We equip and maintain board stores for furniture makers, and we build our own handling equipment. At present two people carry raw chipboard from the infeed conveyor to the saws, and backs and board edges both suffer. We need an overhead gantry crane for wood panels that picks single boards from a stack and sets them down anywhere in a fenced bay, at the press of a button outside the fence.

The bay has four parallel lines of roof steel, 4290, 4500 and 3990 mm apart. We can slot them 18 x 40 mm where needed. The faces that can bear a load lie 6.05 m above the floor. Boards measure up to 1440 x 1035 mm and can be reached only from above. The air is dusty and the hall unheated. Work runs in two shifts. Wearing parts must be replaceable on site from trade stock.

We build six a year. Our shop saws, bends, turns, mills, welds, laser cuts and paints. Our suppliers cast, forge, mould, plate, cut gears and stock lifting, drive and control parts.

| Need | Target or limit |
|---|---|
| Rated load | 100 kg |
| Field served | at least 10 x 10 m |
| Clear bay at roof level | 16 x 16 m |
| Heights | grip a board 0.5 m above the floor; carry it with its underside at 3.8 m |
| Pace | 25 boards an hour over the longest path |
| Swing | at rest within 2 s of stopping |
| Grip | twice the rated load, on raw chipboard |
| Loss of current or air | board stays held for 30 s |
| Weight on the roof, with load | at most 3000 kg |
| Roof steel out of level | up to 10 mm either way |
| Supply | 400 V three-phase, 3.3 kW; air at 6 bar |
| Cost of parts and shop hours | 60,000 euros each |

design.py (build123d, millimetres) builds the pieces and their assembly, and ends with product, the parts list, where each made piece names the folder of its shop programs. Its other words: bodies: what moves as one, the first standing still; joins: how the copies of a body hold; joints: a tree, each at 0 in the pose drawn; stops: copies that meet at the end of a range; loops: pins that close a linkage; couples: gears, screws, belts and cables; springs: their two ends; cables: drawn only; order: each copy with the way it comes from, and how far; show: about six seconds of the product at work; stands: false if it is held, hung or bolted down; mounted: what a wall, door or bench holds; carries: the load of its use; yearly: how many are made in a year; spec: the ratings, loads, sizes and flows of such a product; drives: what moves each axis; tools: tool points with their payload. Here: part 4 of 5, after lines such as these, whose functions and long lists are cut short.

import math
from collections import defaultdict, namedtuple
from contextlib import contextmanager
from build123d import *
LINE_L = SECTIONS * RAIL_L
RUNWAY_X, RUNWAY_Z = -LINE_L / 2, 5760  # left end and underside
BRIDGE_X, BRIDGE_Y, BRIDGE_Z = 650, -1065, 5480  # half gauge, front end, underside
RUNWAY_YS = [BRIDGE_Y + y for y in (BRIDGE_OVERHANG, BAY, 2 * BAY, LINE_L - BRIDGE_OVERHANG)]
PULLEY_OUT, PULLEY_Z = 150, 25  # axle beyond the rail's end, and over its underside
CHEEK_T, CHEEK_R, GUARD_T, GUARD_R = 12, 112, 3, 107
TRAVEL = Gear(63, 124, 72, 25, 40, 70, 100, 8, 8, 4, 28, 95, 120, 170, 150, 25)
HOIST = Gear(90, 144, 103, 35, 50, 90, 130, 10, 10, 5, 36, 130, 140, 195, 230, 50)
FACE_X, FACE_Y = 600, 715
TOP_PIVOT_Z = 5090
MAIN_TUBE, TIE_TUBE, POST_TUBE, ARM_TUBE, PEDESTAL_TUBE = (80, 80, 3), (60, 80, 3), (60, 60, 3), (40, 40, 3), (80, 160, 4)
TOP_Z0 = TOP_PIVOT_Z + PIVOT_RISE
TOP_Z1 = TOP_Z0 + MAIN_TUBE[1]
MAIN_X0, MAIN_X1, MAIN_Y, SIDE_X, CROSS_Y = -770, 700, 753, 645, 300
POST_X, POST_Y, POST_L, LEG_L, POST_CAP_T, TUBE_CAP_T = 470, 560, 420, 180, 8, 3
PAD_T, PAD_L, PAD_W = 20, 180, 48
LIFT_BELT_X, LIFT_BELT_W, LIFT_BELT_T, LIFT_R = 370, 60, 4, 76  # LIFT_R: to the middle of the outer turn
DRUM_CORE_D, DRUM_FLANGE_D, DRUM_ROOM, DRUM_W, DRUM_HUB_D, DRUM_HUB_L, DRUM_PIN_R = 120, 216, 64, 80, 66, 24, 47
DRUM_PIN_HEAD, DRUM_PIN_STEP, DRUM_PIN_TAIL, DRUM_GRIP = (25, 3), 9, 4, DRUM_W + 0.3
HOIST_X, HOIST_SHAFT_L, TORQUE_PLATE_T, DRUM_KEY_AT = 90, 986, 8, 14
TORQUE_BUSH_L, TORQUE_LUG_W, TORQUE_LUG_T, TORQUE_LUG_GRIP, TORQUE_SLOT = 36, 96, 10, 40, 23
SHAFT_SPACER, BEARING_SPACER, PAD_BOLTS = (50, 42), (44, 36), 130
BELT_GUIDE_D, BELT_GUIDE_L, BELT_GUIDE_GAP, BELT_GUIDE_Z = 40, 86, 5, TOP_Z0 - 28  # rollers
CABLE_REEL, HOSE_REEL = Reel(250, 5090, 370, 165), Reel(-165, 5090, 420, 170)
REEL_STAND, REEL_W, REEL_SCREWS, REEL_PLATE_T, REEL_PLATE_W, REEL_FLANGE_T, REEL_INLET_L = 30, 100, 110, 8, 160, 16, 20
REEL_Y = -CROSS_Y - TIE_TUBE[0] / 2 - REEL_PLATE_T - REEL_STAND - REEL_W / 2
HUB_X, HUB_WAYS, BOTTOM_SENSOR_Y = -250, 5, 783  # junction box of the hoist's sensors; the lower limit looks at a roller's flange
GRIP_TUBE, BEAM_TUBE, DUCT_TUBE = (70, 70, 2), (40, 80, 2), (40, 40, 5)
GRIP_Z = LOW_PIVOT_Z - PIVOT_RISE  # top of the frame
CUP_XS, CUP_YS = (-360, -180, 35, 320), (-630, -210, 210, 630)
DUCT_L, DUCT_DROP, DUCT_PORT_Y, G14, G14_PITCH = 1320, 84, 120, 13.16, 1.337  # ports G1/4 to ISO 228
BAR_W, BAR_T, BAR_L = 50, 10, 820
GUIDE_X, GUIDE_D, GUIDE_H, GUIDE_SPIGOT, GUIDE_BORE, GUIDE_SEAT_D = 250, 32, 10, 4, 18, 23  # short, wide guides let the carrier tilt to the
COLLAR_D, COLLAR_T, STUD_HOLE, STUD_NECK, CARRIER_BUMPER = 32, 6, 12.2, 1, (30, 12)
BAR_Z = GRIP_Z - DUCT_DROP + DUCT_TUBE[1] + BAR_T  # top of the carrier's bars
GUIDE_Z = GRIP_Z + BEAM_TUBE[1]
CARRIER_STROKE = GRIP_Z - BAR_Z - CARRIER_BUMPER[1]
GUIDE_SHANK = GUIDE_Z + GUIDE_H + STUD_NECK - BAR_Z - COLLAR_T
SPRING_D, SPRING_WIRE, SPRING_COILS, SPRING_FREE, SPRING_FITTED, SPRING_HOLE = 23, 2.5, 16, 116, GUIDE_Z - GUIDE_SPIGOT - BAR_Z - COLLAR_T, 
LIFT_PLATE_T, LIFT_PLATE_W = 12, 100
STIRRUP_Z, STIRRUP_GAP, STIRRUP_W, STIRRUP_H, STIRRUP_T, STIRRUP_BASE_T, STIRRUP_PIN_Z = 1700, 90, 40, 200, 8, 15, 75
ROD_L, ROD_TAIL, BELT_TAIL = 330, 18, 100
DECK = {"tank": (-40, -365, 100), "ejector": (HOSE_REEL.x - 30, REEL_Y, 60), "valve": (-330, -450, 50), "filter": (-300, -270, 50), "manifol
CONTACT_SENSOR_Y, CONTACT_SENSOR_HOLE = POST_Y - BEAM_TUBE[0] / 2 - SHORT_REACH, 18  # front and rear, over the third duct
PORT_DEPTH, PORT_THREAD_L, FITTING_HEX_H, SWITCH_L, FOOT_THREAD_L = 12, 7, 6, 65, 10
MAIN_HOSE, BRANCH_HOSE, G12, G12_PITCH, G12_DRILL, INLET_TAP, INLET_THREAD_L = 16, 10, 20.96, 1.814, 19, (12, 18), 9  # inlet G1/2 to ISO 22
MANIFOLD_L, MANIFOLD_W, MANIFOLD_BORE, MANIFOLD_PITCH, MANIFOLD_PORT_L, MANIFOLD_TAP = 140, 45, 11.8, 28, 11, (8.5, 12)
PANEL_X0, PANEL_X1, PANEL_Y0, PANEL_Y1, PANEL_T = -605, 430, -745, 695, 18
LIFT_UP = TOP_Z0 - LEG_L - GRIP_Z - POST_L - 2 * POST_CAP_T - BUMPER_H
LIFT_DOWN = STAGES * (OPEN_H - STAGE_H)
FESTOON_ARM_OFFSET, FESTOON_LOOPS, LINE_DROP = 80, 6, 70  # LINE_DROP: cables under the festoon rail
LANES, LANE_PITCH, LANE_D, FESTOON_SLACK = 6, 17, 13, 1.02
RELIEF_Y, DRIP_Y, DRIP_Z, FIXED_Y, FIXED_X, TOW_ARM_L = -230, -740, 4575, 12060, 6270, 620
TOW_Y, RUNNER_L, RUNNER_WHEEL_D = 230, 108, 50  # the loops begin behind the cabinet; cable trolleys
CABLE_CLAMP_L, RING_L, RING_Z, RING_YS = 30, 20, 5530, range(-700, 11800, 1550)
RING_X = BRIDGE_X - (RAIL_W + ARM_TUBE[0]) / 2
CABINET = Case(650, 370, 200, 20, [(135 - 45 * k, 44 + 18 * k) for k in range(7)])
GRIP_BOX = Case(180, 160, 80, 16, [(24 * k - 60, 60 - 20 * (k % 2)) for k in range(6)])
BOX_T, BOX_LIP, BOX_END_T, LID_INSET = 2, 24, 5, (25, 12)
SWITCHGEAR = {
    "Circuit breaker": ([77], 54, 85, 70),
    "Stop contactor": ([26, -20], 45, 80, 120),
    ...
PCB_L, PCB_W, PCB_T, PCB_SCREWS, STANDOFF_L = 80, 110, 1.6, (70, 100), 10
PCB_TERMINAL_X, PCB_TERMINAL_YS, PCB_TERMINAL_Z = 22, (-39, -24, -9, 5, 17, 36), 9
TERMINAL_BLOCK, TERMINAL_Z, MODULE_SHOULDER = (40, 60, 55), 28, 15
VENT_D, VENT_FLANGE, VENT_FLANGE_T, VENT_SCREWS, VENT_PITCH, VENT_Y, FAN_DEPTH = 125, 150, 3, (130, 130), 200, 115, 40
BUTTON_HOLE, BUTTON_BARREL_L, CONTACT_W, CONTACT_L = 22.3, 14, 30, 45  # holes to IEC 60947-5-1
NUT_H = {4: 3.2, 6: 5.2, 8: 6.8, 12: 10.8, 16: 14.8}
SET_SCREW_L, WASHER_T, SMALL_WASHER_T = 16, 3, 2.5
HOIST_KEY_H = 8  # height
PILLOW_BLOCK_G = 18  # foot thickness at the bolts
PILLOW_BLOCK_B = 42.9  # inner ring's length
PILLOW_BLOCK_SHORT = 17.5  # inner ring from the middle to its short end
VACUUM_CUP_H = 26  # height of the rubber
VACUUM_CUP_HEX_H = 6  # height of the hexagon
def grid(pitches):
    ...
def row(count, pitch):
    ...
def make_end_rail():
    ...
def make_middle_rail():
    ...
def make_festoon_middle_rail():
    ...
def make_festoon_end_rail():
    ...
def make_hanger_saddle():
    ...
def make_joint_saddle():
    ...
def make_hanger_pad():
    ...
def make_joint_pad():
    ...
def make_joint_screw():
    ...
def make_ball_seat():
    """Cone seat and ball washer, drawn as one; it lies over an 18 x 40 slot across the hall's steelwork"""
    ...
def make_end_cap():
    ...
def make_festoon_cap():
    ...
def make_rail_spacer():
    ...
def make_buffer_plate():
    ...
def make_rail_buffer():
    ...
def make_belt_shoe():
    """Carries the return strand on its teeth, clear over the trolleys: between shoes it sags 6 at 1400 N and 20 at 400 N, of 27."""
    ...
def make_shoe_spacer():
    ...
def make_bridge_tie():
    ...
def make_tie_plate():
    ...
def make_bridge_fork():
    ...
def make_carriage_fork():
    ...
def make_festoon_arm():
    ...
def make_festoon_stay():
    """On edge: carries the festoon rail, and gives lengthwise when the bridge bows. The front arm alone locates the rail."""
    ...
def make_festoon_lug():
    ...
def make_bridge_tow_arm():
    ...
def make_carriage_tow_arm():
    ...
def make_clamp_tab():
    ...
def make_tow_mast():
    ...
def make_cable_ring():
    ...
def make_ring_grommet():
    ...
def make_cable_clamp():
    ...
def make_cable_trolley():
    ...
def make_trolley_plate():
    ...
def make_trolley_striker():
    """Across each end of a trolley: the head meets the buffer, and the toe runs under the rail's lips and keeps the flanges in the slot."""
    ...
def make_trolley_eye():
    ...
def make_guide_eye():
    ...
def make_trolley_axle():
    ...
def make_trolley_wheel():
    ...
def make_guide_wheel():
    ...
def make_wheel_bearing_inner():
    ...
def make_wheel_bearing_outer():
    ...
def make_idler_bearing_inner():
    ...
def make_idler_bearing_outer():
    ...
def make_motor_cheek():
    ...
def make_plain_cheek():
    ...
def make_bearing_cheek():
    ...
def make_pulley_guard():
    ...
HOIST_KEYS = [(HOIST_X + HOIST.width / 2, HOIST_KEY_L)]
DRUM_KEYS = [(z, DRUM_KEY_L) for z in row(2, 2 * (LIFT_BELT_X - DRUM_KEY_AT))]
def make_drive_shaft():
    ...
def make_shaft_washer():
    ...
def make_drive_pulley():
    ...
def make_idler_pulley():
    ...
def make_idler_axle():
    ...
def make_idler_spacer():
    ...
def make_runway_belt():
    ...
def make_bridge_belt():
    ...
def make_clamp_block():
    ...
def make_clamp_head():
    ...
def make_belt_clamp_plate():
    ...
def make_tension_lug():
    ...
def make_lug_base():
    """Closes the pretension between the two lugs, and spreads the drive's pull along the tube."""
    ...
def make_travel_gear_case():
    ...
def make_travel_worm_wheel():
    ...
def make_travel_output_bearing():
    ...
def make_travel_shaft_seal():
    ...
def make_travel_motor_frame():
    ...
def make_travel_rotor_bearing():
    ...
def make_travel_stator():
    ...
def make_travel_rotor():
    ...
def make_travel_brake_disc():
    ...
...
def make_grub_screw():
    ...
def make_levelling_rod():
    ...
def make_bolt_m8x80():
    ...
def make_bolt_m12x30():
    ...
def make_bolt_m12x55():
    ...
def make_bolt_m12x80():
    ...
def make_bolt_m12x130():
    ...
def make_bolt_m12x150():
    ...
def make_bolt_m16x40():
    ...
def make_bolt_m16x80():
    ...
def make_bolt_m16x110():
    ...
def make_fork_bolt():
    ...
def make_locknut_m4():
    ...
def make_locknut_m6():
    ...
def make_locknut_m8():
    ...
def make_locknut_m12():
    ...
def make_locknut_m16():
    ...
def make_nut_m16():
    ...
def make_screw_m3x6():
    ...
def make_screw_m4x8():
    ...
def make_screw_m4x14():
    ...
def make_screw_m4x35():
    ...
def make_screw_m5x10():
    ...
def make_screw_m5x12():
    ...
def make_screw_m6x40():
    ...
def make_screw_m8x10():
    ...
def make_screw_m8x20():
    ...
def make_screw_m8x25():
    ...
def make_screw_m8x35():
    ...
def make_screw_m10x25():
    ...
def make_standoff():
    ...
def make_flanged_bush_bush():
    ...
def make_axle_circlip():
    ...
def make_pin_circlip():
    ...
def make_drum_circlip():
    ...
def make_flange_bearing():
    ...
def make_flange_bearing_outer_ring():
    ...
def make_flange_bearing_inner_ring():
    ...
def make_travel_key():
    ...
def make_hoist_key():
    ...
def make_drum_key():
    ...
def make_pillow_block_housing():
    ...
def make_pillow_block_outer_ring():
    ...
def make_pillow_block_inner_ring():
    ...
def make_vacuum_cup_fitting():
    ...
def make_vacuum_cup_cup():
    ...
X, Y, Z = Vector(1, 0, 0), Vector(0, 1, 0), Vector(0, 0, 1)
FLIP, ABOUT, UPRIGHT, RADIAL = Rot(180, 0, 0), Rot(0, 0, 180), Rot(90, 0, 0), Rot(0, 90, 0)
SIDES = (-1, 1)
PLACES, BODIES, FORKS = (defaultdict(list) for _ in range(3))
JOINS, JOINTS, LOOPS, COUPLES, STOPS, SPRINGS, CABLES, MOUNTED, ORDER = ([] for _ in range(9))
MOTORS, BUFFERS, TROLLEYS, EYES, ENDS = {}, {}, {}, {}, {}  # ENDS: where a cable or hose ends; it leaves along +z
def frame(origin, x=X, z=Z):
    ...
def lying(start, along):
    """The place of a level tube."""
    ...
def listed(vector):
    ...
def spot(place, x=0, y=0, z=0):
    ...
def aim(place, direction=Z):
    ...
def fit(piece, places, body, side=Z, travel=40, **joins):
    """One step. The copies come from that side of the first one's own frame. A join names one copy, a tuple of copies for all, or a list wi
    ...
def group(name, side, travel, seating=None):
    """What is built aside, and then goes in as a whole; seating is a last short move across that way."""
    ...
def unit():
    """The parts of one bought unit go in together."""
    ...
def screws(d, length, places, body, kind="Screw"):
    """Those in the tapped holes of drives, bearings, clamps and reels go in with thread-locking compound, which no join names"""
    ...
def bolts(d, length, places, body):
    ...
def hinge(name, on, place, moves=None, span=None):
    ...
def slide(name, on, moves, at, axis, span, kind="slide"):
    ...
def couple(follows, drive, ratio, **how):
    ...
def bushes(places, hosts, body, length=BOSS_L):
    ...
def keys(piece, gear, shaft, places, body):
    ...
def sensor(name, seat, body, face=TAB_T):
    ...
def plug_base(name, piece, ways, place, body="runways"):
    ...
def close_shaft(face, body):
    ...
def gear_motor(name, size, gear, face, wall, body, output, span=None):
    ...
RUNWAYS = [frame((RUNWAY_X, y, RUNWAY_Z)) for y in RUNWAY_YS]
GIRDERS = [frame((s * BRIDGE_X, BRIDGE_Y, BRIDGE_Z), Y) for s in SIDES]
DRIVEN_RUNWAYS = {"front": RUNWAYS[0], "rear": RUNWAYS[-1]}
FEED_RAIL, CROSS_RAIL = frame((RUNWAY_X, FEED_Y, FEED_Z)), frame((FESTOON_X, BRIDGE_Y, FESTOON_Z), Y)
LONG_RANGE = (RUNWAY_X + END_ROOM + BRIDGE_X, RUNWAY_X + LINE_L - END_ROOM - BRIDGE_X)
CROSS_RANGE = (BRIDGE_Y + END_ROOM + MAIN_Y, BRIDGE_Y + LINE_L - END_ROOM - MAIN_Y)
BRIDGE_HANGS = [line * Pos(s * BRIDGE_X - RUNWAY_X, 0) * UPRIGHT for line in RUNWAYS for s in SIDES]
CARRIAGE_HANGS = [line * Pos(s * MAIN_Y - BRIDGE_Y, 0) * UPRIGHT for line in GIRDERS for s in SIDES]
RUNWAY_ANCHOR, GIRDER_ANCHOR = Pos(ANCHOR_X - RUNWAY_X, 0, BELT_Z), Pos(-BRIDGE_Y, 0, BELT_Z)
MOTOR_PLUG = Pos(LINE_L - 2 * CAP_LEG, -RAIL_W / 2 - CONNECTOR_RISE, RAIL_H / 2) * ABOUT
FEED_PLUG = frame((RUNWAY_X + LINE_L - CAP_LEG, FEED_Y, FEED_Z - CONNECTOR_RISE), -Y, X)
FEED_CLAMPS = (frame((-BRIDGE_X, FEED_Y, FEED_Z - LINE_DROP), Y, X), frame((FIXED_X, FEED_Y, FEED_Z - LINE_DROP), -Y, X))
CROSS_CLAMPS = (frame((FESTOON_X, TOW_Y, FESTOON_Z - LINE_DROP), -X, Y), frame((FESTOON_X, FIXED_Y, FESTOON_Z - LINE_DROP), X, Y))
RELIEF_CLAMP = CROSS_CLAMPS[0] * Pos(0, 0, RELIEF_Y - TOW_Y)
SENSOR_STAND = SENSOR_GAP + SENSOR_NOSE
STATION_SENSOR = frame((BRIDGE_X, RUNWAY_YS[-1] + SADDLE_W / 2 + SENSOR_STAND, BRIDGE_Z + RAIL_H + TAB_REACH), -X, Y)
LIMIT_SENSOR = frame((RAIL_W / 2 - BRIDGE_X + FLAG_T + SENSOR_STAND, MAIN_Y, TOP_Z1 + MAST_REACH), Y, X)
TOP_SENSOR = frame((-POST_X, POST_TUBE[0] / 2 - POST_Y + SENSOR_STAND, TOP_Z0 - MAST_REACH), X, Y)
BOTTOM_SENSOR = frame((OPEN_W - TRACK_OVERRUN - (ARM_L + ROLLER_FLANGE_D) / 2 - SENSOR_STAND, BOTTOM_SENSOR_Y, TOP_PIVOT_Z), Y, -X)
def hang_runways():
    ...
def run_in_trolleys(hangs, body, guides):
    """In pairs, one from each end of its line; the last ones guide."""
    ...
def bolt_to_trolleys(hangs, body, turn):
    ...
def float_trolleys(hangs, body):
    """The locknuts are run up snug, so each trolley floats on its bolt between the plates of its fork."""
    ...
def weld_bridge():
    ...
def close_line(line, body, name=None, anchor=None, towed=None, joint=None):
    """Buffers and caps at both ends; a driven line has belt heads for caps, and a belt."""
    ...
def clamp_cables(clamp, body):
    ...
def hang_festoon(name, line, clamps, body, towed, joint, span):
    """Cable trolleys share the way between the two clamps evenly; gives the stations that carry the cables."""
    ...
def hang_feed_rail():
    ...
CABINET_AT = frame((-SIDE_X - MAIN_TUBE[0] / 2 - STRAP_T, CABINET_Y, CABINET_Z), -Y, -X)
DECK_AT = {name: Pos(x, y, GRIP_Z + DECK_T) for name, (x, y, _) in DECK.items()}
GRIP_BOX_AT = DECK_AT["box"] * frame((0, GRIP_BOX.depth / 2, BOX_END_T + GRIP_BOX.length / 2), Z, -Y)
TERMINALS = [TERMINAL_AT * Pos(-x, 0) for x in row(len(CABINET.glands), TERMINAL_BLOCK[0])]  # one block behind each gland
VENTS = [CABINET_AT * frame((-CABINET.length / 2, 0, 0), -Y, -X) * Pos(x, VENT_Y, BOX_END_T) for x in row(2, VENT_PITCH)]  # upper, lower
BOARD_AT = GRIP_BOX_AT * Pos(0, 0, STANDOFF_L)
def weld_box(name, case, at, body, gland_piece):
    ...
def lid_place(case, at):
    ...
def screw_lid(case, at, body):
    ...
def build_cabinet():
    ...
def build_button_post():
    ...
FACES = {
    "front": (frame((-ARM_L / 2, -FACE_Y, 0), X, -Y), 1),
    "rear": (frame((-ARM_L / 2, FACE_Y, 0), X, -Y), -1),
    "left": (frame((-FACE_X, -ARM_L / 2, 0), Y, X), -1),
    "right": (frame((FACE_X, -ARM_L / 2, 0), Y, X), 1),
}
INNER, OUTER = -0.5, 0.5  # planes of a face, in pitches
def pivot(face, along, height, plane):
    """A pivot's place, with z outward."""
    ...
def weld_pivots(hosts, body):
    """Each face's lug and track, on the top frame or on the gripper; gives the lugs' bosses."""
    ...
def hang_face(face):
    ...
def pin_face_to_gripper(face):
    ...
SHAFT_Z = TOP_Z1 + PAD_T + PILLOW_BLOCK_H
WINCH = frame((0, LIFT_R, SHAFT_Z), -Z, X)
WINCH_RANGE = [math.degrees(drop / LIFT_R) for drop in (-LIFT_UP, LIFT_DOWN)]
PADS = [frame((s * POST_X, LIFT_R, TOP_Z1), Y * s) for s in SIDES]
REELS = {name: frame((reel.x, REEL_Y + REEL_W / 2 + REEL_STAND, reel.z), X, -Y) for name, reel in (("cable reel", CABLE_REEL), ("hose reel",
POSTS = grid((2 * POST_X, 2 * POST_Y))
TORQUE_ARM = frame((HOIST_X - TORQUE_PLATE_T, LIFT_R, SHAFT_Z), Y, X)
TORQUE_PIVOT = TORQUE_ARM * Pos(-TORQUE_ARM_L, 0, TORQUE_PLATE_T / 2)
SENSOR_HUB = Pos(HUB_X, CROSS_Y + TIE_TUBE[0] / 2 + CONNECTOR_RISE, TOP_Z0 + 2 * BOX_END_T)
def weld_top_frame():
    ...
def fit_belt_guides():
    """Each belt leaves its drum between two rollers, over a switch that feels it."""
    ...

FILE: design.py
def fit_winch():
    with group("hoist drive", Z, 650):
        eye = fit("Torque eye", TORQUE_PIVOT, "carriage", weld=fit("Torque plate", TORQUE_ARM, "carriage"))
        fit("Torque bush", TORQUE_PIVOT, "carriage", press=eye)
        gear_motor("hoist", "Hoist", HOIST, WINCH * Pos(0, 0, HOIST_X), TORQUE_PLATE_T, "carriage", "winch", WINCH_RANGE)
    halves = [WINCH, WINCH * FLIP]
    seats = [half * Pos(0, 0, -LIFT_BELT_X) for half in halves]
    drums, pins = [], []
    for at, spacer, ends in zip(seats, ("Long spacer", "Short spacer"), (LONG_SPACER, SHORT_SPACER)):
        with group(f"drum {len(drums) + 1}", Z, 220, aim(at, -Z) * TORQUE_PLATE_T):
            drums.append(fit("Belt drum", at, "winch"))
            fit(spacer, at * Pos(0, 0, LIFT_BELT_X - abs(sum(ends)) / 2), "winch")
    with group("hoist shaft", -X, HOIST_SHAFT_L):
        fit("Hoist shaft", WINCH, "winch")
        keys("Hoist key", HOIST, WINCH, HOIST_KEYS, "winch")
        keys("Drum key", HOIST, WINCH, DRUM_KEYS, "winch")
    for half, at, pad in zip(halves, seats, PADS):
        foot, head = pad * Pos(0, 0, PAD_T), at * Pos(-DRUM_PIN_R, 0, DRUM_W / 2)
        pins.append(fit("Drum pin", head, "winch", travel=DRUM_GRIP + DRUM_PIN_TAIL + 1))
        fit("Drum circlip", head * Pos(0, 0, -DRUM_GRIP) * FLIP, "winch", travel=10, snap=pins[-1])
        fit("Bearing spacer", half * Pos(0, 0, sum(OUTER_SPACER) / 2), "winch", -Z, 90)
        with unit():
            fit("Pillow block", foot, "carriage", -Y, 60)
            fit("Pillow block outer ring", foot, "carriage")
            fit("Pillow block inner ring", foot, "winch")
        close_shaft(half * FLIP * Pos(0, 0, POST_X + PILLOW_BLOCK_B - PILLOW_BLOCK_SHORT), "winch")
        holes = [foot * Pos(x, 0, PILLOW_BLOCK_G) for x in row(2, PAD_BOLTS)]
        fit("Washer M16", holes, "carriage")
        bolts(16, 40, [hole * Pos(0, 0, WASHER_T) for hole in holes], "carriage")
        fit("Set screw", at * Pos(HOIST.bore / 2 - HOIST.key_depth + HOIST_KEY_H + SET_SCREW_L, 0, (DRUM_W + DRUM_HUB_L) / 2) * RADIAL, "winch", travel=20)
    faces = [TORQUE_PIVOT * FLIP * Pos(0, 0, TORQUE_BUSH_L / 2), TORQUE_PIVOT * Pos(0, 0, TORQUE_BUSH_L / 2 + TORQUE_LUG_T)]
    for face in faces:
        fit("Washer M16", face, "carriage")
    bolts(16, 80, faces[0] * Pos(0, 0, WASHER_T), "carriage")
    fit("Locknut M16", faces[1] * Pos(0, 0, WASHER_T), "carriage")
    fit("Lifting belt coil", seats, "winch", "wound", linked=list(zip(drums, pins)))


def build_carriage():
    with group("carriage", -Z, 150):
        bosses = weld_top_frame()
        bushes_at = [pivot(face, 0, TOP_PIVOT_Z, OUTER) for face in FACES]
        for place, boss in zip(bushes_at, bosses):
            bushes([place], boss, "carriage")
        fit_belt_guides()
        fit_winch()
        for (name, at), fixed, turning in zip(REELS.items(), ("Cable reel spindle", "Hose reel case"), ("Cable reel drum", "Hose reel drum")):
            with unit():
                fit(fixed, at, "carriage", travel=30)
                fit(turning, at, name)
            screws(8, 20, [at * Pos(x, 0, -REEL_PLATE_T) * FLIP for x in row(2, REEL_SCREWS)], "carriage")
            hinge(name, "carriage", at * Pos(0, 0, REEL_STAND + REEL_W / 2))
            ENDS[name] = at * FLIP * Pos(0, 0, REEL_INLET_L)
        sensor("limit sensor", LIMIT_SENSOR, "carriage")
        sensor("top sensor", TOP_SENSOR, "carriage")
        sensor("bottom sensor", BOTTOM_SENSOR, "carriage")
        plug_base("hub", "Sensor hub", HUB_WAYS, SENSOR_HUB, "carriage")


# ---------------------------------------------------------------- gripper
GUIDES = [Pos(x, y, GUIDE_Z) for x, y in grid((2 * GUIDE_X, 2 * POST_Y))]
CUP_Z = GRIP_Z - DUCT_DROP
PANEL_Z = CUP_Z - VACUUM_CUP_HEX_H - VACUUM_CUP_H
# Either sensor signals contact, 4 before its end of the carrier meets its bumper.
CONTACT_SENSORS = [frame((CUP_XS[2], s * CONTACT_SENSOR_Y, CUP_Z + DUCT_TUBE[1] + CARRIER_STROKE + SENSOR_STAND), X * -s) for s in SIDES]


def weld_gripper_frame():
    level, body = GRIP_Z - GRIP_TUBE[1] / 2, "gripper"
    half = FACE_X + GRIP_TUBE[0] / 2
    edges = fit("Edge tube", [lying((-half, s * FACE_Y, level), X) for s in SIDES], body)
    longs = fit("Long tube", [lying((x, GRIP_TUBE[0] / 2 - FACE_Y, level), Y) for x in (-FACE_X, FACE_X, -POST_X, POST_X)], body, Y, 80, weld=tuple(edges))
    for end in SIDES:
        fit("Edge cap", [lying((end * half, s * FACE_Y, level), X * end) for s in SIDES], body, weld=edges)
    posts = fit("Stop post", [Pos(x, y, GRIP_Z) for x, y in POSTS], body, weld=[tube_ for tube_ in longs[2:] for _ in SIDES])
    fit("Post cap", [Pos(x, y, GRIP_Z + POST_L) for x, y in POSTS], body, weld=posts)
    beams = fit("Carrier beam", [lying((POST_TUBE[0] / 2 - POST_X, s * POST_Y, GRIP_Z + BEAM_TUBE[1] / 2), X) for s in SIDES], body, X, 60, weld=[tuple(posts[::2]), tuple(posts[1::2])])
    fit("Guide boss", GUIDES, body, weld=2 * beams)
    fit("Lifting plate", [frame((s * LIFT_BELT_X, 0, GRIP_Z), Y * s) for s in SIDES], body, weld=longs[2:])
    fit("Deck plate", Pos(0, 0, GRIP_Z), body, weld=tuple(longs[2:]))
    fit("Short sensor tab", CONTACT_SENSORS, body, travel=80, weld=beams)
    weld_pivots(edges + longs[:2], body)


def fit_vacuum_set():
    for name, seat in zip(("front", "rear"), CONTACT_SENSORS):
        sensor(name + " contact", seat, "gripper")
    for name, piece in (("tank", "Vacuum tank"), ("ejector", "Ejector"), ("valve", "Vacuum valve"), ("filter", "Dust filter")):
        fit(piece, DECK_AT[name], "gripper", travel=320)
        ENDS[name] = [DECK_AT[name] * Pos(x, y, z - PORT_DEPTH) for x, y, z, _ in PORTS[name]]
    with group("manifold", Z, 60):
        at = DECK_AT["manifold"]
        fit("Manifold", at, "gripper")
        outlets = [at * Pos(x, 0, MANIFOLD_W) for x in row(len(CUP_XS), MANIFOLD_PITCH)]
        inlet, gauge = (at * Pos(s * MANIFOLD_L / 2, 0, MANIFOLD_W / 2) * Rot(0, 90 * s, 0) for s in SIDES)
        fit("Hose fitting", outlets, "gripper")
        fit("Inlet fitting", inlet, "gripper")
        fit("Vacuum switch", gauge, "gripper")
        ENDS["manifold"] = [port * Pos(0, 0, FITTING_HEX_H) for port in [*outlets, inlet]]
        ENDS["vacuum switch"] = gauge * Pos(0, 0, SWITCH_L)
    with group("gripper box", Z, 320):
        tub = weld_box("Gripper box", GRIP_BOX, GRIP_BOX_AT, "gripper", "Small gland")
        fit("Standoff", [GRIP_BOX_AT * Pos(x, y) for x, y in grid(PCB_SCREWS)], "gripper", -Z, 15, press=tub)
        fit("Terminal board", BOARD_AT, "gripper", travel=GRIP_BOX.depth)
        screws(3, 6, [BOARD_AT * Pos(x, y, PCB_T) for x, y in grid(PCB_SCREWS)], "gripper")
        fit("Gripper box lid", lid_place(GRIP_BOX, GRIP_BOX_AT), "gripper")
        screw_lid(GRIP_BOX, GRIP_BOX_AT, "gripper")
    screws(5, 10, [Pos(x + step, y, GRIP_Z) * FLIP for x, y, pitch in DECK.values() for step in row(2, pitch)], "gripper")


def fit_cup_carrier():
    body = "cup carrier"
    seats = [Pos(guide.position.X, guide.position.Y, BAR_Z + COLLAR_T) for guide in GUIDES]
    studs = fit("Guide stud", [seat * Pos(0, 0, GUIDE_SHANK) for seat in seats], body, travel=160)
    for spring, seat in zip(fit("Carrier spring", seats, body, -Z, 145), seats):
        SPRINGS.append({"copy": spring, "from": [body, listed(seat.position)], "to": ["gripper", listed(spot(seat, z=SPRING_FITTED))]})
    fit("Stud collar", [seat * FLIP for seat in seats], body)
    with group(body, -Z, 60):
        level = CUP_Z + DUCT_TUBE[1] / 2
        ducts = fit("Vacuum duct", [lying((x, -DUCT_L / 2, level), Y) for x in CUP_XS], body)
        for end in SIDES:
            fit("Duct cap", [lying((x, end * DUCT_L / 2, level), Y * end) for x in CUP_XS], body, weld=ducts)
        fit("Carrier bar", [Pos(0, s * POST_Y, BAR_Z - BAR_T) for s in SIDES], body, weld=tuple(ducts))
        bumpers = fit("Carrier bumper", [Pos(0, s * POST_Y, BAR_Z) for s in SIDES], body)
        ports = [Pos(x, DUCT_PORT_Y, CUP_Z + DUCT_TUBE[1]) for x in CUP_XS]
        fit("Hose fitting", ports, body)
        ENDS["ducts"] = [port * Pos(0, 0, FITTING_HEX_H) for port in ports]
        for cup in (Pos(x, y, CUP_Z) for x in CUP_XS for y in CUP_YS):
            with unit():
                fit("Cup fitting", cup, body, -Z, 15)
                fit("Suction cup", cup, body)
    under = [seat * FLIP * Pos(0, 0, COLLAR_T + BAR_T) for seat in seats]
    fit("Washer M12", under, body, travel=22)
    fit("Locknut M12", [face * Pos(0, 0, SMALL_WASHER_T) for face in under], body, travel=20)
    slide("cup float", "gripper", body, GUIDES[0].position, Z, (0, CARRIER_STROKE))
    STOPS.append({"joint": "cup float", "at": round(CARRIER_STROKE, 4), "between": [bumpers[0], "Carrier beam-1"]})
    STOPS.append({"joint": "cup float", "at": 0, "between": [studs[0], "Guide boss-1"]})


def fit_stirrups():
    for s in SIDES:
        axis = Pos(s * LIFT_BELT_X, 0)
        fit("Levelling rod", axis * Pos(0, 0, GRIP_Z - ROD_TAIL + ROD_L), "gripper")
        fit("Nut M16", axis * Pos(0, 0, GRIP_Z) * FLIP, "gripper", travel=ROD_TAIL + 2)
        fit("Nut M16", axis * Pos(0, 0, GRIP_Z + LIFT_PLATE_T), "gripper", travel=ROD_L)
        fit("Nut M16", axis * Pos(0, 0, STIRRUP_Z - NUT_H[16]), "gripper", travel=70)
        eye = axis * frame((0, 0, STIRRUP_Z + STIRRUP_PIN_Z), Y, X)
        with group(f"stirrup {len(PLACES['Stirrup base']) + 1}", Z, 60):
            base = fit("Stirrup base", axis * Pos(0, 0, STIRRUP_Z), "gripper")
            fit("Stirrup leg", [eye * Pos(0, 0, z) for z in (STIRRUP_GAP / 2, -STIRRUP_GAP / 2 - STIRRUP_T)], "gripper", Y, weld=base)
        fit("Nut M16", axis * Pos(0, 0, STIRRUP_Z + STIRRUP_BASE_T), "gripper")
        head = eye * Pos(0, 0, STIRRUP_GAP / 2 + STIRRUP_T)
        pin = fit("Belt pin", head, "gripper", travel=120)
        fit("Pin circlip", head * Pos(0, 0, -BELT_GRIP) * FLIP, "gripper", travel=10, snap=pin)
        fit("Lifting belt loop", eye, "gripper", "threaded", linked=pin)


def build_gripper():
    with group("gripper", -Z, 500):
        weld_gripper_frame()
        fit("Bumper", [Pos(x, y, GRIP_Z + POST_L + POST_CAP_T) for x, y in POSTS], "gripper")
        fit_vacuum_set()
        fit_stirrups()
        fit_cup_carrier()


# ---------------------------------------------------------------- erection, from the roof down
slide("long travel", "runways", "bridge", (0, RUNWAY_YS[0], RUNWAY_Z), X, LONG_RANGE)
slide("cross travel", "bridge", "carriage", (BRIDGE_X, 0, BRIDGE_Z), Y, CROSS_RANGE)
slide("lift", "carriage", "gripper", (LIFT_BELT_X, 0, BELT_GUIDE_Z), -Z, (-LIFT_UP, LIFT_DOWN), "cord")
hang_runways()
hang_feed_rail()
run_in_trolleys(BRIDGE_HANGS, "bridge", guides=1)
weld_bridge()
bolt_to_trolleys(BRIDGE_HANGS, "bridge", Pos())
run_in_trolleys(CARRIAGE_HANGS, "carriage", guides=2)
build_carriage()
bolt_to_trolleys(CARRIAGE_HANGS, "carriage", FLIP)
for face_name in FACES:
    hang_face(face_name)
build_cabinet()
build_gripper()
for face_name in FACES:
    pin_face_to_gripper(face_name)
close_line(RUNWAYS[0], "runways", "front", RUNWAY_ANCHOR, "bridge", "long travel")
close_line(RUNWAYS[1], "runways")
close_line(RUNWAYS[2], "runways")
close_line(RUNWAYS[3], "runways", "rear", RUNWAY_ANCHOR, "bridge", "long travel")
close_line(GIRDERS[0], "bridge")
close_line(GIRDERS[1], "bridge", "cross", GIRDER_ANCHOR, "carriage", "cross travel")
for drive_name, runway in DRIVEN_RUNWAYS.items():
    plug_base(drive_name + " plug", "Base connector", 3, runway * MOTOR_PLUG)
plug_base("feed plug", "Feed connector", LANES, FEED_PLUG)
sensor("station sensor", STATION_SENSOR, "bridge")
FEED_STATIONS = hang_festoon("feed", FEED_RAIL, FEED_CLAMPS, "runways", "bridge", "long travel", LONG_RANGE)
CROSS_STATIONS = hang_festoon("festoon", CROSS_RAIL, CROSS_CLAMPS, "bridge", "carriage", "cross travel", CROSS_RANGE)
clamp_cables(RELIEF_CLAMP, "carriage")
build_button_post()
fit("Wood panel", Pos((PANEL_X0 + PANEL_X1) / 2, (PANEL_Y0 + PANEL_Y1) / 2, PANEL_Z), "cup carrier", -Z)

float_trolleys(BRIDGE_HANGS, "bridge")
float_trolleys(CARRIAGE_HANGS, "carriage")
for axis_name, fixed_body, moving_body, axis_range in (("long travel", "runways", "bridge", LONG_RANGE), ("cross travel", "bridge", "carriage", CROSS_RANGE)):
    STOPS.extend({"joint": axis_name, "at": axis_range[k], "between": [TROLLEYS[moving_body, k], BUFFERS[fixed_body, k]]} for k in (0, 1))
STOPS.append({"joint": "winch", "at": round(WINCH_RANGE[0], 4), "between": ["Bumper-1", "Post cap-1"]})
couple("lift", "winch", math.radians(LIFT_R), drum="Belt drum-2")
couple("cable reel", "lift", math.degrees(1 / CABLE_REEL.winding), cable=True)
couple("hose reel", "lift", math.degrees(1 / HOSE_REEL.winding), cable=True)


# ================================================================ cables and hoses
BLACK, GREY, VIOLET, BLUE, ORANGE, GREEN = "black rubber", "#8c8f90 plastic", "#2c2440 plastic", "#1e2a5a plastic", "#d9682c plastic", "#4f9a7a plastic"
EARTH_WIRE = "green and yellow plastic"


def station(body, at, heading):
    return [body, listed(at), listed(heading.normalized())]


def route(body, radius, *corners):
    """Straight runs from corner to corner, with bends of that radius."""
    corners = [Vector(corner) for corner in corners]
    runs = [(b - a).normalized() for a, b in zip(corners, corners[1:])]
    stations = [station(body, corners[0], runs[0])]
    for corner, before, after in zip(corners[1:], runs, runs[1:]):
        back = radius * math.tan(math.radians(before.get_angle(after)) / 2)
        if back > 0.5:
            stations += [station(body, corner - before * back, before), station(body, corner + after * back, after)]
    return stations + [station(body, corners[-1], runs[-1])]


def leave(end, length):
    return end.position, spot(end, z=length)


def enter(end, length):
    return leave(end, length)[::-1]


def cable(d, finish, *stretches):
    CABLES.append({"d": d, "finish": finish, "through": [point for stretch in stretches for point in stretch]})


def lead(d, finish, body, *corners):
    cable(d, finish, route(body, 3.5 * d, *corners))


def garland(stations, lane, reach):
    """Loops from the fixed clamp to the towed one, which hang deep enough for the festoon's whole reach."""
    heading = (stations[-1][1] - stations[0][1]).normalized()
    points = [station(stations[0][0], stations[0][1] + lane + heading * CABLE_CLAMP_L / 2, heading)]
    for (_, last), (body, at) in zip(stations, stations[1:]):
        sag = math.sqrt(max((FESTOON_SLACK * reach / FESTOON_LOOPS) ** 2 - (at - last).length ** 2, 0)) / 2
        points.append(station(body, (last + at) / 2 + lane - Z * sag, heading))
        points += [station(body, at + lane + heading * s * CABLE_CLAMP_L / 2, heading) for s in SIDES]
    return points


def into_cabinet(k):
    """Corners from in front of gland k, through it, to its terminals."""
    mouth = ENDS["Cabinet"][k]
    terminal = TERMINALS[k] * Pos(0, -TERMINAL_BLOCK[1] / 2, TERMINAL_Z) * UPRIGHT
    return spot(mouth, z=54), spot(mouth, z=-65), *enter(terminal, 30)


def lay_festoons():
    feed_reach, cross_reach = FIXED_X + BRIDGE_X - LONG_RANGE[0], FIXED_Y - TOW_Y - CROSS_RANGE[0]
    lines = (("station sensor", 5, BLACK), ("cross encoder", 7, BLACK), ("cross motor", 11, BLACK), ("air", 12, BLUE), ("bus", 9, VIOLET), ("power", 11, BLACK))
    rear = BRIDGE_Y + LINE_L
    for k, ((name, d, finish), offset) in enumerate(zip(lines, row(LANES, LANE_PITCH))):
        radius, socket, lane = 3.5 * d, ENDS["feed plug"][-1 - k], Y * offset
        fixed, towed = FEED_STATIONS[0][1] + lane, FEED_STATIONS[-1][1] + lane
        path = route("runways", radius, *leave(socket, 60), spot(socket, z=60) - X * 120, fixed + X * 120, fixed + X * 20) + garland(FEED_STATIONS, lane, feed_reach)
        out = [towed - X * 20, towed - X * (70 + LANE_PITCH * k)]
        across = [out[1] + Vector(0, -300, RING_Z - towed.Z), (RING_X - 100, towed.Y - 300, RING_Z)]
        if name == "station sensor":
            path += route("bridge", radius, *out, *across, spot(ENDS[name], 150, 0, 80), *enter(ENDS[name], 80))
        elif name.startswith("cross"):
            motor = name == "cross motor"
            x, head, front = RING_X + (7 if motor else -7), BRIDGE_Y - PULLEY_OUT, spot(ENDS[name], z=4 * d)
            over = BRIDGE_Z + PULLEY_Z + (CHEEK_R if motor else TRAVEL.radius) + 16
            corners = [(x, RING_YS[0] - 60, RING_Z), (x - 30, RUNWAY_YS[0] - 50, RING_Z), (x - 30, head, over)] + motor * [(front.X, front.Y + 65, over)]
            path += route("bridge", radius, *out, *across, (x, rear - 250, RING_Z), *corners, front, ENDS[name].position)
        else:
            shift = X * (LANE_PITCH * (3.5 - k))
            first, last = CROSS_STATIONS[0][1] + shift, CROSS_STATIONS[-1][1] + shift
            path += route("bridge", radius, out[0], (first.X, towed.Y, towed.Z), first + Y * 300, first + Y * 20) + garland(CROSS_STATIONS, shift, cross_reach)
            relief = last + Y * (RELIEF_Y - TOW_Y)
            if name == "air":
                inlet = spot(ENDS["hose reel"], z=80)
                corners = [relief - Y * 150, (MAIN_X0, relief.Y - 150, TOP_Z1 + 130), (inlet.X, inlet.Y, TOP_Z1 + 130), *enter(ENDS["hose reel"], 80)]
            else:  # a drip loop in front of the cabinet
                inside = into_cabinet(k + 1)
                corners = [relief - Y * 150, (last.X, DRIP_Y, TOP_Z0), (last.X, DRIP_Y, DRIP_Z), (inside[0].X, inside[0].Y, DRIP_Z), *inside]
            path += route("carriage", radius, last - Y * 20, *corners)
        cable(d, finish, path)
    for name in DRIVEN_RUNWAYS:
        for part, d, socket, rise in ((" motor", 11, 2, 60), (" encoder", 7, 1, 90)):
            plug, end = ENDS[name + " plug"][socket], ENDS[name + part]
            front = spot(end, z=60)
            lead(d, BLACK, "runways", *leave(plug, rise), (front.X, front.Y, plug.position.Z + rise), front, end.position)


def wire_carriage():
    def run(k, d, x, *corners):
        inside, level = into_cabinet(k), TOP_Z1 + 15 * (k + 1)
        lead(d, BLACK, "carriage", *inside[::-1], (inside[0].X, inside[0].Y, level), (x, inside[0].Y, level), (x, Vector(corners[0]).Y, level), *corners)

    limit, reel, motor, counter = (spot(ENDS[name], z=80) for name in ("limit sensor", "cable reel", "hoist motor", "hoist encoder"))
    trunk, *sockets = ENDS["hub"]
    over, under = TOP_Z1 + 15, TOP_Z0 - 8
    run(0, 7, -POST_X - 60, (trunk.position.X, trunk.position.Y + 60, over), *enter(trunk, 60))
    for socket, (name, x, reach) in zip(sockets, (("top sensor", -POST_X - 10, 40), ("left slack switch", -POST_X - 20, 50), ("right slack switch", POST_X + 20, 50))):
        out, front = spot(ENDS[name], z=60), spot(socket, z=reach)
        lead(5, BLACK, "carriage", *leave(ENDS[name], 60), (x, out.Y, under), (x, front.Y, under), (front.X, front.Y, under), *enter(socket, reach))
    out, front, behind = spot(ENDS["bottom sensor"], z=60), spot(sockets[-1], z=60), MAIN_Y + MAIN_TUBE[0] / 2 + 20
    lead(5, BLACK, "carriage", *leave(ENDS["bottom sensor"], 60), (out.X, behind, TOP_Z0), (out.X, behind, over), (front.X, front.Y, over), *enter(sockets[-1], 60))
    run(1, 6, -POST_X - 80, (limit.X, MAIN_Y - 100, TOP_Z1 + 100), limit, ENDS["limit sensor"].position)
    run(2, 8, 35, (35, reel.Y, reel.Z), reel, ENDS["cable reel"].position)
    run(3, 11, motor.X, (motor.X, -120, motor.Z), motor, ENDS["hoist motor"].position)
    run(4, 7, 44, (44, -150, counter.Z), (44, counter.Y, counter.Z), counter, ENDS["hoist encoder"].position)

    def clamp(name, side, k, copy=0):
        """A screw terminal on the shoulder of a module, or of the terminal block of that number."""
        places, width, height, depth = SWITCHGEAR.get(name, ([], *TERMINAL_BLOCK))
        base = CABINET_AT * Pos(places[copy], 0, BOX_T) if places else TERMINALS[name]
        return base * Pos(module_terminals(width)[k], side * (height - MODULE_SHOULDER) / 2, depth - MODULE_SHOULDER - 5)

    wires = [
        # mains, through both contactors in series
        (BLACK, (6, 1, 0), ("Circuit breaker", -1, 0)),
        (BLACK, ("Circuit breaker", 1, 0), ("Stop contactor", 1, 0, 0)),
        (BLACK, ("Stop contactor", -1, 0, 0), ("Stop contactor", -1, 0, 1)),
        (BLACK, ("Stop contactor", 1, 0, 1), ("Hoist inverter", 1, 4)),
        (BLACK, ("Hoist inverter", -1, 4), (3, 1, 0)),
        (BLACK, ("Circuit breaker", 1, -1), ("Power supply", 1, 0)),
        # the brake's 24 V, through the fourth pole of each contactor and then the inverter's relay
        (BLUE, ("Power supply", -1, 1), ("Stop contactor", -1, 1, 0)),
        (BLUE, ("Stop contactor", 1, 1, 0), ("Stop contactor", 1, 1, 1)),
        (BLUE, ("Stop contactor", -1, 1, 1), ("Brake relay", -1, 0)),
        (BLUE, ("Brake relay", 1, 0), (3, 1, 1)),
        (GREY, ("Hoist inverter", 1, 1), ("Brake relay", 1, 0)),
        # stop circuit: two channels in; out to each contactor's coil and back by its mirror contact, and to both inputs of safe torque off
        (BLUE, ("Power supply", -1, 0), ("Safety relay", -1, 0)),
        (ORANGE, (5, 1, 0), ("Safety relay", -1, 0)),
        (ORANGE, ("Safety relay", 1, 0), ("Stop contactor", 1, 1, 0)),
        (ORANGE, ("Safety relay", 1, 0), ("Stop contactor", 1, 1, 1)),
        (ORANGE, ("Safety relay", 1, 0), ("Hoist inverter", 1, 2)),
        # encoder; top, bottom and slack-belt switches, which block their direction in the inverter; bus and inputs
        (GREY, ("Hoist inverter", -1, 2), (4, 1, 0)),
        (GREY, ("Hoist inverter", 1, 3), (0, 1, 0)),
        (BLUE, ("Power supply", -1, 0), ("Bus station", -1, 0)),
        (VIOLET, ("Bus station", -1, -1), (5, 1, 1)),
        (VIOLET, ("Bus station", 1, -1), ("Hoist inverter", 1, 0)),
        (GREY, ("Bus station", 1, 1), (1, 1, 0)),
        (GREY, ("Bus station", 1, 2), (2, 1, 0)),
        (EARTH_WIRE, ("Hoist inverter", -1, 1), (3, -1, 1)),
        (EARTH_WIRE, ("Power supply", 1, -1), (6, -1, 1)),
    ]
    for k, (finish, *both) in enumerate(wires):
        a, b = (clamp(*end).position for end in both)
        x = spot(CABINET_AT, z=CABINET.depth - 42 + 1.5 * k).X
        lead(3, finish, "carriage", a, (x, a.Y, a.Z), (x, b.Y, b.Z), b)
    lug, lid, supply = spot(ENDS["cabinet lug"], z=60), spot(ENDS["lid lug"], z=160), clamp(6, 1, 1)
    lead(3, EARTH_WIRE, "carriage", ENDS["cabinet lug"].position, lug, (spot(supply, z=40).X, lug.Y, lug.Z), *enter(supply, 40))
    lead(3, EARTH_WIRE, "carriage", ENDS["lid lug"].position, lid, (spot(supply, z=70).X, lid.Y, lid.Z), *enter(clamp(6, -1, 0), 70))  # long enough to lift the lid off
    hub, output = spot(VENTS[1], z=-FAN_DEPTH), clamp("Power supply", -1, 0).position
    lead(3, BLUE, "carriage", hub, (hub.X, output.Y, hub.Z), (hub.X, output.Y, output.Z), output)


def wire_gripper():
    for x in (s * LIFT_BELT_X + cord for s in SIDES for cord in row(LIFT_BELT_W // LIFT_BELT_T, LIFT_BELT_T)):
        cable(LIFT_BELT_T, GREEN, [station("carriage", (x, 0, z), -Z) for z in (SHAFT_Z, BELT_GUIDE_Z)], [station("gripper", (x, 0, STIRRUP_Z + STIRRUP_PIN_Z + BELT_TAIL), -Z)])

    def into_box(k, rise):
        mouth = ENDS["Gripper box"][k]
        terminal = BOARD_AT * Pos(PCB_TERMINAL_X, PCB_TERMINAL_YS[k], PCB_TERMINAL_Z)
        return spot(mouth, z=rise), spot(mouth, z=-44), spot(terminal, z=GRIP_BOX.glands[k][1] - STANDOFF_L - PCB_TERMINAL_Z), terminal.position

    drop, hub, turn = into_box(5, 20), Vector(CABLE_REEL.x, REEL_Y, CABLE_REEL.z), CABLE_REEL.winding + 4
    cable(8, BLACK, [station("cable reel", hub, Z)], route("carriage", 25, hub + Z * 30, hub + Z * turn, hub + Vector(-26, 0, turn)), [station("carriage", hub - X * turn, -Z)], route("gripper", 25, *drop))
    air = ENDS["ejector"][0]
    cable(BRANCH_HOSE, BLACK, [station("hose reel", (HOSE_REEL.x, REEL_Y, HOSE_REEL.z), -Z), station("carriage", (HOSE_REEL.x, REEL_Y, HOSE_REEL.z - HOSE_REEL.winding), -Z), station("gripper", air.position, -Z)])
    bypass = REEL_Y - REEL_W  # in front of the hose reel, which stands close over the deck at the top of the lift
    for k, end, rise in ((4, ENDS["ejector"][2], 100), (3, ENDS["valve"][2], 110)):
        inside = into_box(k, rise)
        plug, top = end.position, inside[0]
        lead(5, GREY, "gripper", plug, (plug.X, plug.Y, top.Z), (plug.X, bypass, top.Z), (top.X, bypass, top.Z), *inside)
    inside, front = into_box(2, 40), spot(ENDS["vacuum switch"], z=70)
    lead(5, GREY, "gripper", ENDS["vacuum switch"].position, front, (front.X, front.Y, inside[0].Z), *inside)
    inside, above = into_box(1, 40), spot(ENDS["front contact"], z=35)
    lead(5, GREY, "gripper", *leave(ENDS["front contact"], 35), (inside[0].X, above.Y, above.Z), (inside[0].X, above.Y, inside[0].Z), *inside)
    inside, low, behind = into_box(0, 40), GRIP_Z + LIFT_PLATE_T + 4, REEL_Y + GRIP_BOX.depth
    lead(5, GREY, "gripper", *leave(ENDS["rear contact"], 35), (POST_X, CONTACT_SENSOR_Y, low), (POST_X, behind, low), (inside[0].X, behind, low), (inside[0].X, behind, inside[0].Z), *inside)

    def arch(a, b, top, *via):
        plan = [(a.position.X, a.position.Y), *via, (b.position.X, b.position.Y)]
        lead(MAIN_HOSE, GREY, "gripper", a.position, *[(x, y, GRIP_Z + top) for x, y in plan], b.position)

    suction, tank = ENDS["ejector"][1], ENDS["tank"][1]
    arch(suction, tank, 370, (suction.position.X, tank.position.Y))
    arch(ENDS["tank"][0], ENDS["valve"][0], 370, (HOSE_REEL.x, bypass))
    arch(ENDS["valve"][1], ENDS["filter"][0], 290)
    outlet, inlet = ENDS["filter"][1], spot(ENDS["manifold"][-1], z=90)
    lead(MAIN_HOSE, GREY, "gripper", *leave(outlet, 60), (inlet.X, inlet.Y, outlet.position.Z + 60), inlet, ENDS["manifold"][-1].position)
    for port, duct in zip(ENDS["manifold"], ENDS["ducts"]):
        top = spot(port, z=70)
        way = route("gripper", 40, port.position, top, (duct.position.X, duct.position.Y, top.Z), duct.position)
        cable(BRANCH_HOSE, GREY, way[:3], [["cup carrier", *point[1:]] for point in way[3:]])


def wire_buttons():
    blocks = [place * Pos(CONTACT_W / 2, 0, CONTACT_L - 10) * RADIAL for place in PLACES["Stop contact block"] + PLACES["Contact block"]]
    for mouth, socket, contact, (d, finish) in zip(ENDS["Button box"], ENDS["button plug"][::-1], (blocks[1], blocks[0], blocks[4]), ((8, GREY), (8, GREY), (11, ORANGE))):
        lead(d, finish, "runways", *leave(socket, 120), spot(mouth, z=500), spot(mouth, z=-45), *enter(contact, 16))
    for upper, lower in zip(blocks[2:], blocks[3:]):
        lead(5, GREY, "runways", upper.position, spot(lower, z=-CONTACT_W))

def bond_frames():
    """The acetal wheels insulate, so runways, bridge and carriage each have a bond to their motor's earth terminal."""
    for name, body in (("front", "runways"), ("rear", "runways"), ("cross", "bridge")):
        lug, terminal = ENDS[name + " lug"], ENDS[name + " earth"]
        lead(4, EARTH_WIRE, body, *leave(lug, 100), spot(terminal, 60, 0, 90), *enter(terminal, 30))
    lead(4, EARTH_WIRE, "carriage", *leave(ENDS["hoist lug"], 25), *enter(ENDS["hoist earth"], 25))


lay_festoons()
bond_frames()
wire_carriage()
wire_gripper()
wire_buttons()

if __name__ == "__main__":
    hanger_saddle = make_hanger_saddle()
    hanger_pad = make_hanger_pad()
    joint_saddle = make_joint_saddle()
    joint_pad = make_joint_pad()
    middle_rail = make_middle_rail()
    belt_shoe = make_belt_shoe()
    shoe_spacer = make_shoe_spacer()
    bolt_m8x80 = make_bolt_m8x80()
    end_rail = make_end_rail()
    connector_plate = make_connector_plate()
    jamnut_m16 = make_jamnut_m16()
    joint_screw = make_joint_screw()
    jamnut_m12 = make_jamnut_m12()
    bolt_m12x55 = make_bolt_m12x55()
    ball_seat = make_ball_seat()
    bolt_m16x110 = make_bolt_m16x110()
    festoon_end_rail = make_festoon_end_rail()
    festoon_middle_rail = make_festoon_middle_rail()
    festoon_lug = make_festoon_lug()
    clamp_tab = make_clamp_tab()
    trolley_plate = make_trolley_plate()
    trolley_eye = make_trolley_eye()
    trolley_striker = make_trolley_striker()
    trolley_axle = make_trolley_axle()
    trolley_wheel = make_trolley_wheel()
    wheel_bearing_outer = make_wheel_bearing_outer()
    wheel_bearing_inner = make_wheel_bearing_inner()
    axle_circlip = make_axle_circlip()
    guide_eye = make_guide_eye()
    guide_wheel = make_guide_wheel()
    tie_plate = make_tie_plate()
    bridge_tie = make_bridge_tie()
    festoon_arm = make_festoon_arm()
    festoon_stay = make_festoon_stay()
    lug_base = make_lug_base()
    tension_lug = make_tension_lug()
    bridge_fork = make_bridge_fork()
    bridge_tow_arm = make_bridge_tow_arm()
    sensor_tab = make_sensor_tab()
    limit_flag = make_limit_flag()
    cable_ring = make_cable_ring()
    ring_grommet = make_ring_grommet()
    fork_bolt = make_fork_bolt()
    locknut_m16 = make_locknut_m16()
    main_beam = make_main_beam()
    side_beam = make_side_beam()
    stringer = make_stringer()
    cross_member = make_cross_member()
    beam_cap = make_beam_cap()
    hanger_post = make_hanger_post()
    carriage_fork = make_carriage_fork()
    guide_plate = make_guide_plate()
    pin_boss = make_pin_boss()
    stop_leg = make_stop_leg()
    post_cap = make_post_cap()
    anchor_pedestal = make_anchor_pedestal()
    bearing_pad = make_bearing_pad()
    torque_lug = make_torque_lug()
    reel_plate = make_reel_plate()
    cabinet_strap = make_cabinet_strap()
    carriage_tow_arm = make_carriage_tow_arm()
    tow_mast = make_tow_mast()
    short_sensor_tab = make_short_sensor_tab()
    sensor_mast = make_sensor_mast()
    earth_stud = make_earth_stud()
    earth_lug = make_earth_lug()
    locknut_m6 = make_locknut_m6()
    roller_track = make_roller_track()
    pivot_lug = make_pivot_lug()
    bush_boss = make_bush_boss()
    bush = make_flanged_bush_bush()
    belt_guide = make_belt_guide()
    belt_guide_pin = make_belt_guide_pin()
    locknut_m12 = make_locknut_m12()
    slack_switch = make_slack_switch()
    slack_feeler = make_slack_feeler()
    screw_m4x35 = make_screw_m4x35()
    torque_plate = make_torque_plate()
    torque_eye = make_torque_eye()
    torque_bush = make_torque_bush()
    hoist_gear_case = make_hoist_gear_case()
    hoist_worm_wheel = make_hoist_worm_wheel()
    hoist_output_bearing = make_hoist_output_bearing()
    hoist_shaft_seal = make_hoist_shaft_seal()
    hoist_motor_frame = make_hoist_motor_frame()
    hoist_rotor_bearing = make_hoist_rotor_bearing()
    hoist_stator = make_hoist_stator()
    hoist_rotor = make_hoist_rotor()
    hoist_brake_disc = make_hoist_brake_disc()
    hoist_brake_magnet = make_hoist_brake_magnet()
    hoist_fan = make_hoist_fan()
    hoist_encoder = make_hoist_encoder()
    hoist_cowl = make_hoist_cowl()
    screw_m10x25 = make_screw_m10x25()
    belt_drum = make_belt_drum()
    long_spacer = make_long_spacer()
    short_spacer = make_short_spacer()
    hoist_shaft = make_hoist_shaft()
    hoist_key = make_hoist_key()
    drum_key = make_drum_key()
    drum_pin = make_drum_pin()
    drum_circlip = make_drum_circlip()
    bearing_spacer = make_bearing_spacer()
    pillow_block = make_pillow_block_housing()
    pillow_block_outer_ring = make_pillow_block_outer_ring()
    pillow_block_inner_ring = make_pillow_block_inner_ring()
    shaft_washer = make_shaft_washer()
    washer_m16 = make_washer_m16()
    bolt_m16x40 = make_bolt_m16x40()
    set_screw = make_set_screw()
    bolt_m16x80 = make_bolt_m16x80()
    lifting_belt_coil = make_lifting_belt_coil()
    cable_reel_spindle = make_cable_reel_spindle()
    cable_reel_drum = make_cable_reel_drum()
    screw_m8x20 = make_screw_m8x20()
    hose_reel_case = make_hose_reel_case()
    hose_reel_drum = make_hose_reel_drum()
    proximity_sensor = make_proximity_sensor()
    sensor_nut = make_sensor_nut()
    sensor_hub = make_sensor_hub()
    screw_m5x12 = make_screw_m5x12()
    heavy_arm = make_heavy_arm()
    pivot_pin = make_pivot_pin()
    arm = make_arm()
    roller = make_roller()
    cabinet_tub = make_cabinet_tub()
    cabinet_end = make_cabinet_end()
    cabinet_gland_plate = make_cabinet_gland_plate()
    large_gland = make_large_gland()
    rivet_nut = make_rivet_nut()
    cabinet_gasket = make_cabinet_gasket()
    outlet_filter = make_outlet_filter()
    filter_fan = make_filter_fan()
    screw_m4x8 = make_screw_m4x8()
    switchgear_rail = make_switchgear_rail()
    terminal_rail = make_terminal_rail()
    locknut_m4 = make_locknut_m4()
    terminal_block = make_terminal_block()
    circuit_breaker = make_circuit_breaker()
    stop_contactor = make_stop_contactor()
    hoist_inverter = make_hoist_inverter()
    power_supply = make_power_supply()
    safety_relay = make_safety_relay()
    brake_relay = make_brake_relay()
    bus_station = make_bus_station()
    screw_m8x10 = make_screw_m8x10()
    cabinet_lid = make_cabinet_lid()
    screw_m4x14 = make_screw_m4x14()
    edge_tube = make_edge_tube()
    long_tube = make_long_tube()
    edge_cap = make_edge_cap()
    stop_post = make_stop_post()
    carrier_beam = make_carrier_beam()
    guide_boss = make_guide_boss()
    lifting_plate = make_lifting_plate()
    deck_plate = make_deck_plate()
    bumper = make_bumper()
    vacuum_tank = make_vacuum_tank()
    ejector = make_ejector()
    vacuum_valve = make_vacuum_valve()
    dust_filter = make_dust_filter()
    manifold = make_manifold()
    hose_fitting = make_hose_fitting()
    inlet_fitting = make_inlet_fitting()
    vacuum_switch = make_vacuum_switch()
    gripper_box_tub = make_gripper_box_tub()
    gripper_box_end = make_gripper_box_end()
    gripper_box_gland_plate = make_gripper_box_gland_plate()
    small_gland = make_small_gland()
    gripper_box_gasket = make_gripper_box_gasket()
    standoff = make_standoff()
    terminal_board = make_terminal_board()
    screw_m3x6 = make_screw_m3x6()
    gripper_box_lid = make_gripper_box_lid()
    screw_m5x10 = make_screw_m5x10()
    levelling_rod = make_levelling_rod()
    nut_m16 = make_nut_m16()
    stirrup_base = make_stirrup_base()
    stirrup_leg = make_stirrup_leg()
    belt_pin = make_belt_pin()
    pin_circlip = make_pin_circlip()
    lifting_belt_loop = make_lifting_belt_loop()
    guide_stud = make_guide_stud()
    carrier_spring = make_carrier_spring()
    stud_collar = make_stud_collar()
    vacuum_duct = make_vacuum_duct()
    duct_cap = make_duct_cap()
    carrier_bar = make_carrier_bar()
    carrier_bumper = make_carrier_bumper()
    cup_fitting = make_vacuum_cup_fitting()
    suction_cup = make_vacuum_cup_cup()
    washer_m12 = make_washer_m12()
    buffer_plate = make_buffer_plate()
    rail_spacer = make_rail_spacer()
    rail_buffer = make_rail_buffer()
    idler_axle = make_idler_axle()
    idler_pulley = make_idler_pulley()
    idler_bearing_outer = make_idler_bearing_outer()
    idler_bearing_inner = make_idler_bearing_inner()
    idler_spacer = make_idler_spacer()
    plain_cheek = make_plain_cheek()
    bolt_m12x30 = make_bolt_m12x30()
    pulley_guard = make_pulley_guard()
    bolt_m12x150 = make_bolt_m12x150()
    motor_cheek = make_motor_cheek()
    travel_gear_case = make_travel_gear_case()
    travel_worm_wheel = make_travel_worm_wheel()
    travel_output_bearing = make_travel_output_bearing()
    travel_shaft_seal = make_travel_shaft_seal()
    travel_motor_frame = make_travel_motor_frame()
    travel_rotor_bearing = make_travel_rotor_bearing()
    travel_stator = make_travel_stator()
    travel_rotor = make_travel_rotor()
    travel_brake_disc = make_travel_brake_disc()
    travel_brake_magnet = make_travel_brake_magnet()
    travel_fan = make_travel_fan()
    travel_encoder = make_travel_encoder()
    travel_cowl = make_travel_cowl()
    screw_m8x25 = make_screw_m8x25()
    drive_shaft = make_drive_shaft()
    travel_key = make_travel_key()
    drive_pulley = make_drive_pulley()
    bearing_cheek = make_bearing_cheek()
    flange_bearing = make_flange_bearing()
    flange_bearing_outer_ring = make_flange_bearing_outer_ring()
    flange_bearing_inner_ring = make_flange_bearing_inner_ring()
    grub_screw = make_grub_screw()
    runway_belt = make_runway_belt()
    clamp_block = make_clamp_block()
    clamp_head = make_clamp_head()
    belt_clamp_plate = make_belt_clamp_plate()
    screw_m8x35 = make_screw_m8x35()
    bolt_m12x80 = make_bolt_m12x80()
    end_cap = make_end_cap()
    bolt_m12x130 = make_bolt_m12x130()
    bridge_belt = make_bridge_belt()
    base_connector = make_base_connector()
    feed_connector = make_feed_connector()
    cable_trolley = make_cable_trolley()
    cable_clamp = make_cable_clamp()
    screw_m6x40 = make_screw_m6x40()
    festoon_cap = make_festoon_cap()
    locknut_m8 = make_locknut_m8()
    post_foot = make_post_foot()
    fence_post = make_fence_post()
    fence_post_cap = make_fence_post_cap()
    button_box_strap = make_button_box_strap()
    button_box_tub = make_button_box_tub()
    button_box_end = make_button_box_end()
    button_box_gland_plate = make_button_box_gland_plate()
    button_box_gasket = make_button_box_gasket()
    button_box_lid = make_button_box_lid()
    legend_plate = make_legend_plate()
    stop_button_body = make_stop_button_body()
    stop_button_head = make_stop_button_head()
    push_button_body = make_push_button_body()
    black_button = make_black_button()
    red_button = make_red_button()
    stop_contact_block = make_stop_contact_block()
    contact_block = make_contact_block()
    wood_panel = make_wood_panel()
    assembly = Compound(children=[
        *[place * hanger_saddle for place in PLACES["Hanger saddle"]],  # Hanger saddle
        *[place * hanger_pad for place in PLACES["Hanger pad"]],  # Hanger pad
        *[place * joint_saddle for place in PLACES["Joint saddle"]],  # Joint saddle
        *[place * joint_pad for place in PLACES["Joint pad"]],  # Joint pad
        *[place * middle_rail for place in PLACES["Middle rail"]],  # Middle rail
        *[place * belt_shoe for place in PLACES["Belt shoe"]],  # Belt shoe
        *[place * shoe_spacer for place in PLACES["Shoe spacer"]],  # Shoe spacer
        *[place * bolt_m8x80 for place in PLACES["Bolt M8x80"]],  # Bolt M8x80
        *[place * end_rail for place in PLACES["End rail"]],  # End rail
        *[place * connector_plate for place in PLACES["Connector plate"]],  # Connector plate
        *[place * jamnut_m16 for place in PLACES["Jamnut M16"]],  # Jamnut M16
        *[place * joint_screw for place in PLACES["Joint screw"]],  # Joint screw
        *[place * jamnut_m12 for place in PLACES["Jamnut M12"]],  # Jamnut M12
        *[place * bolt_m12x55 for place in PLACES["Bolt M12x55"]],  # Bolt M12x55
        *[place * ball_seat for place in PLACES["Ball seat"]],  # Ball seat
        *[place * bolt_m16x110 for place in PLACES["Bolt M16x110"]],  # Bolt M16x110
        *[place * festoon_end_rail for place in PLACES["Festoon end rail"]],  # Festoon end rail
        *[place * festoon_middle_rail for place in PLACES["Festoon middle rail"]],  # Festoon middle rail
        *[place * festoon_lug for place in PLACES["Festoon lug"]],  # Festoon lug
        *[place * clamp_tab for place in PLACES["Clamp tab"]],  # Clamp tab
        *[place * trolley_plate for place in PLACES["Trolley plate"]],  # Trolley plate
        *[place * trolley_eye for place in PLACES["Trolley eye"]],  # Trolley eye
        *[place * trolley_striker for place in PLACES["Trolley striker"]],  # Trolley striker
        *[place * trolley_axle for place in PLACES["Trolley axle"]],  # Trolley axle
        *[place * trolley_wheel for place in PLACES["Trolley wheel"]],  # Trolley wheel
        *[place * wheel_bearing_outer for place in PLACES["Wheel bearing outer"]],  # Wheel bearing outer
        *[place * wheel_bearing_inner for place in PLACES["Wheel bearing inner"]],  # Wheel bearing inner
        *[place * axle_circlip for place in PLACES["Axle circlip"]],  # Axle circlip
        *[place * guide_eye for place in PLACES["Guide eye"]],  # Guide eye
        *[place * guide_wheel for place in PLACES["Guide wheel"]],  # Guide wheel
        *[place * tie_plate for place in PLACES["Tie plate"]],  # Tie plate
        *[place * bridge_tie for place in PLACES["Bridge tie"]],  # Bridge tie
        *[place * festoon_arm for place in PLACES["Festoon arm"]],  # Festoon arm
        *[place * festoon_stay for place in PLACES["Festoon stay"]],  # Festoon stay
        *[place * lug_base for place in PLACES["Lug base"]],  # Lug base
        *[place * tension_lug for place in PLACES["Tension lug"]],  # Tension lug
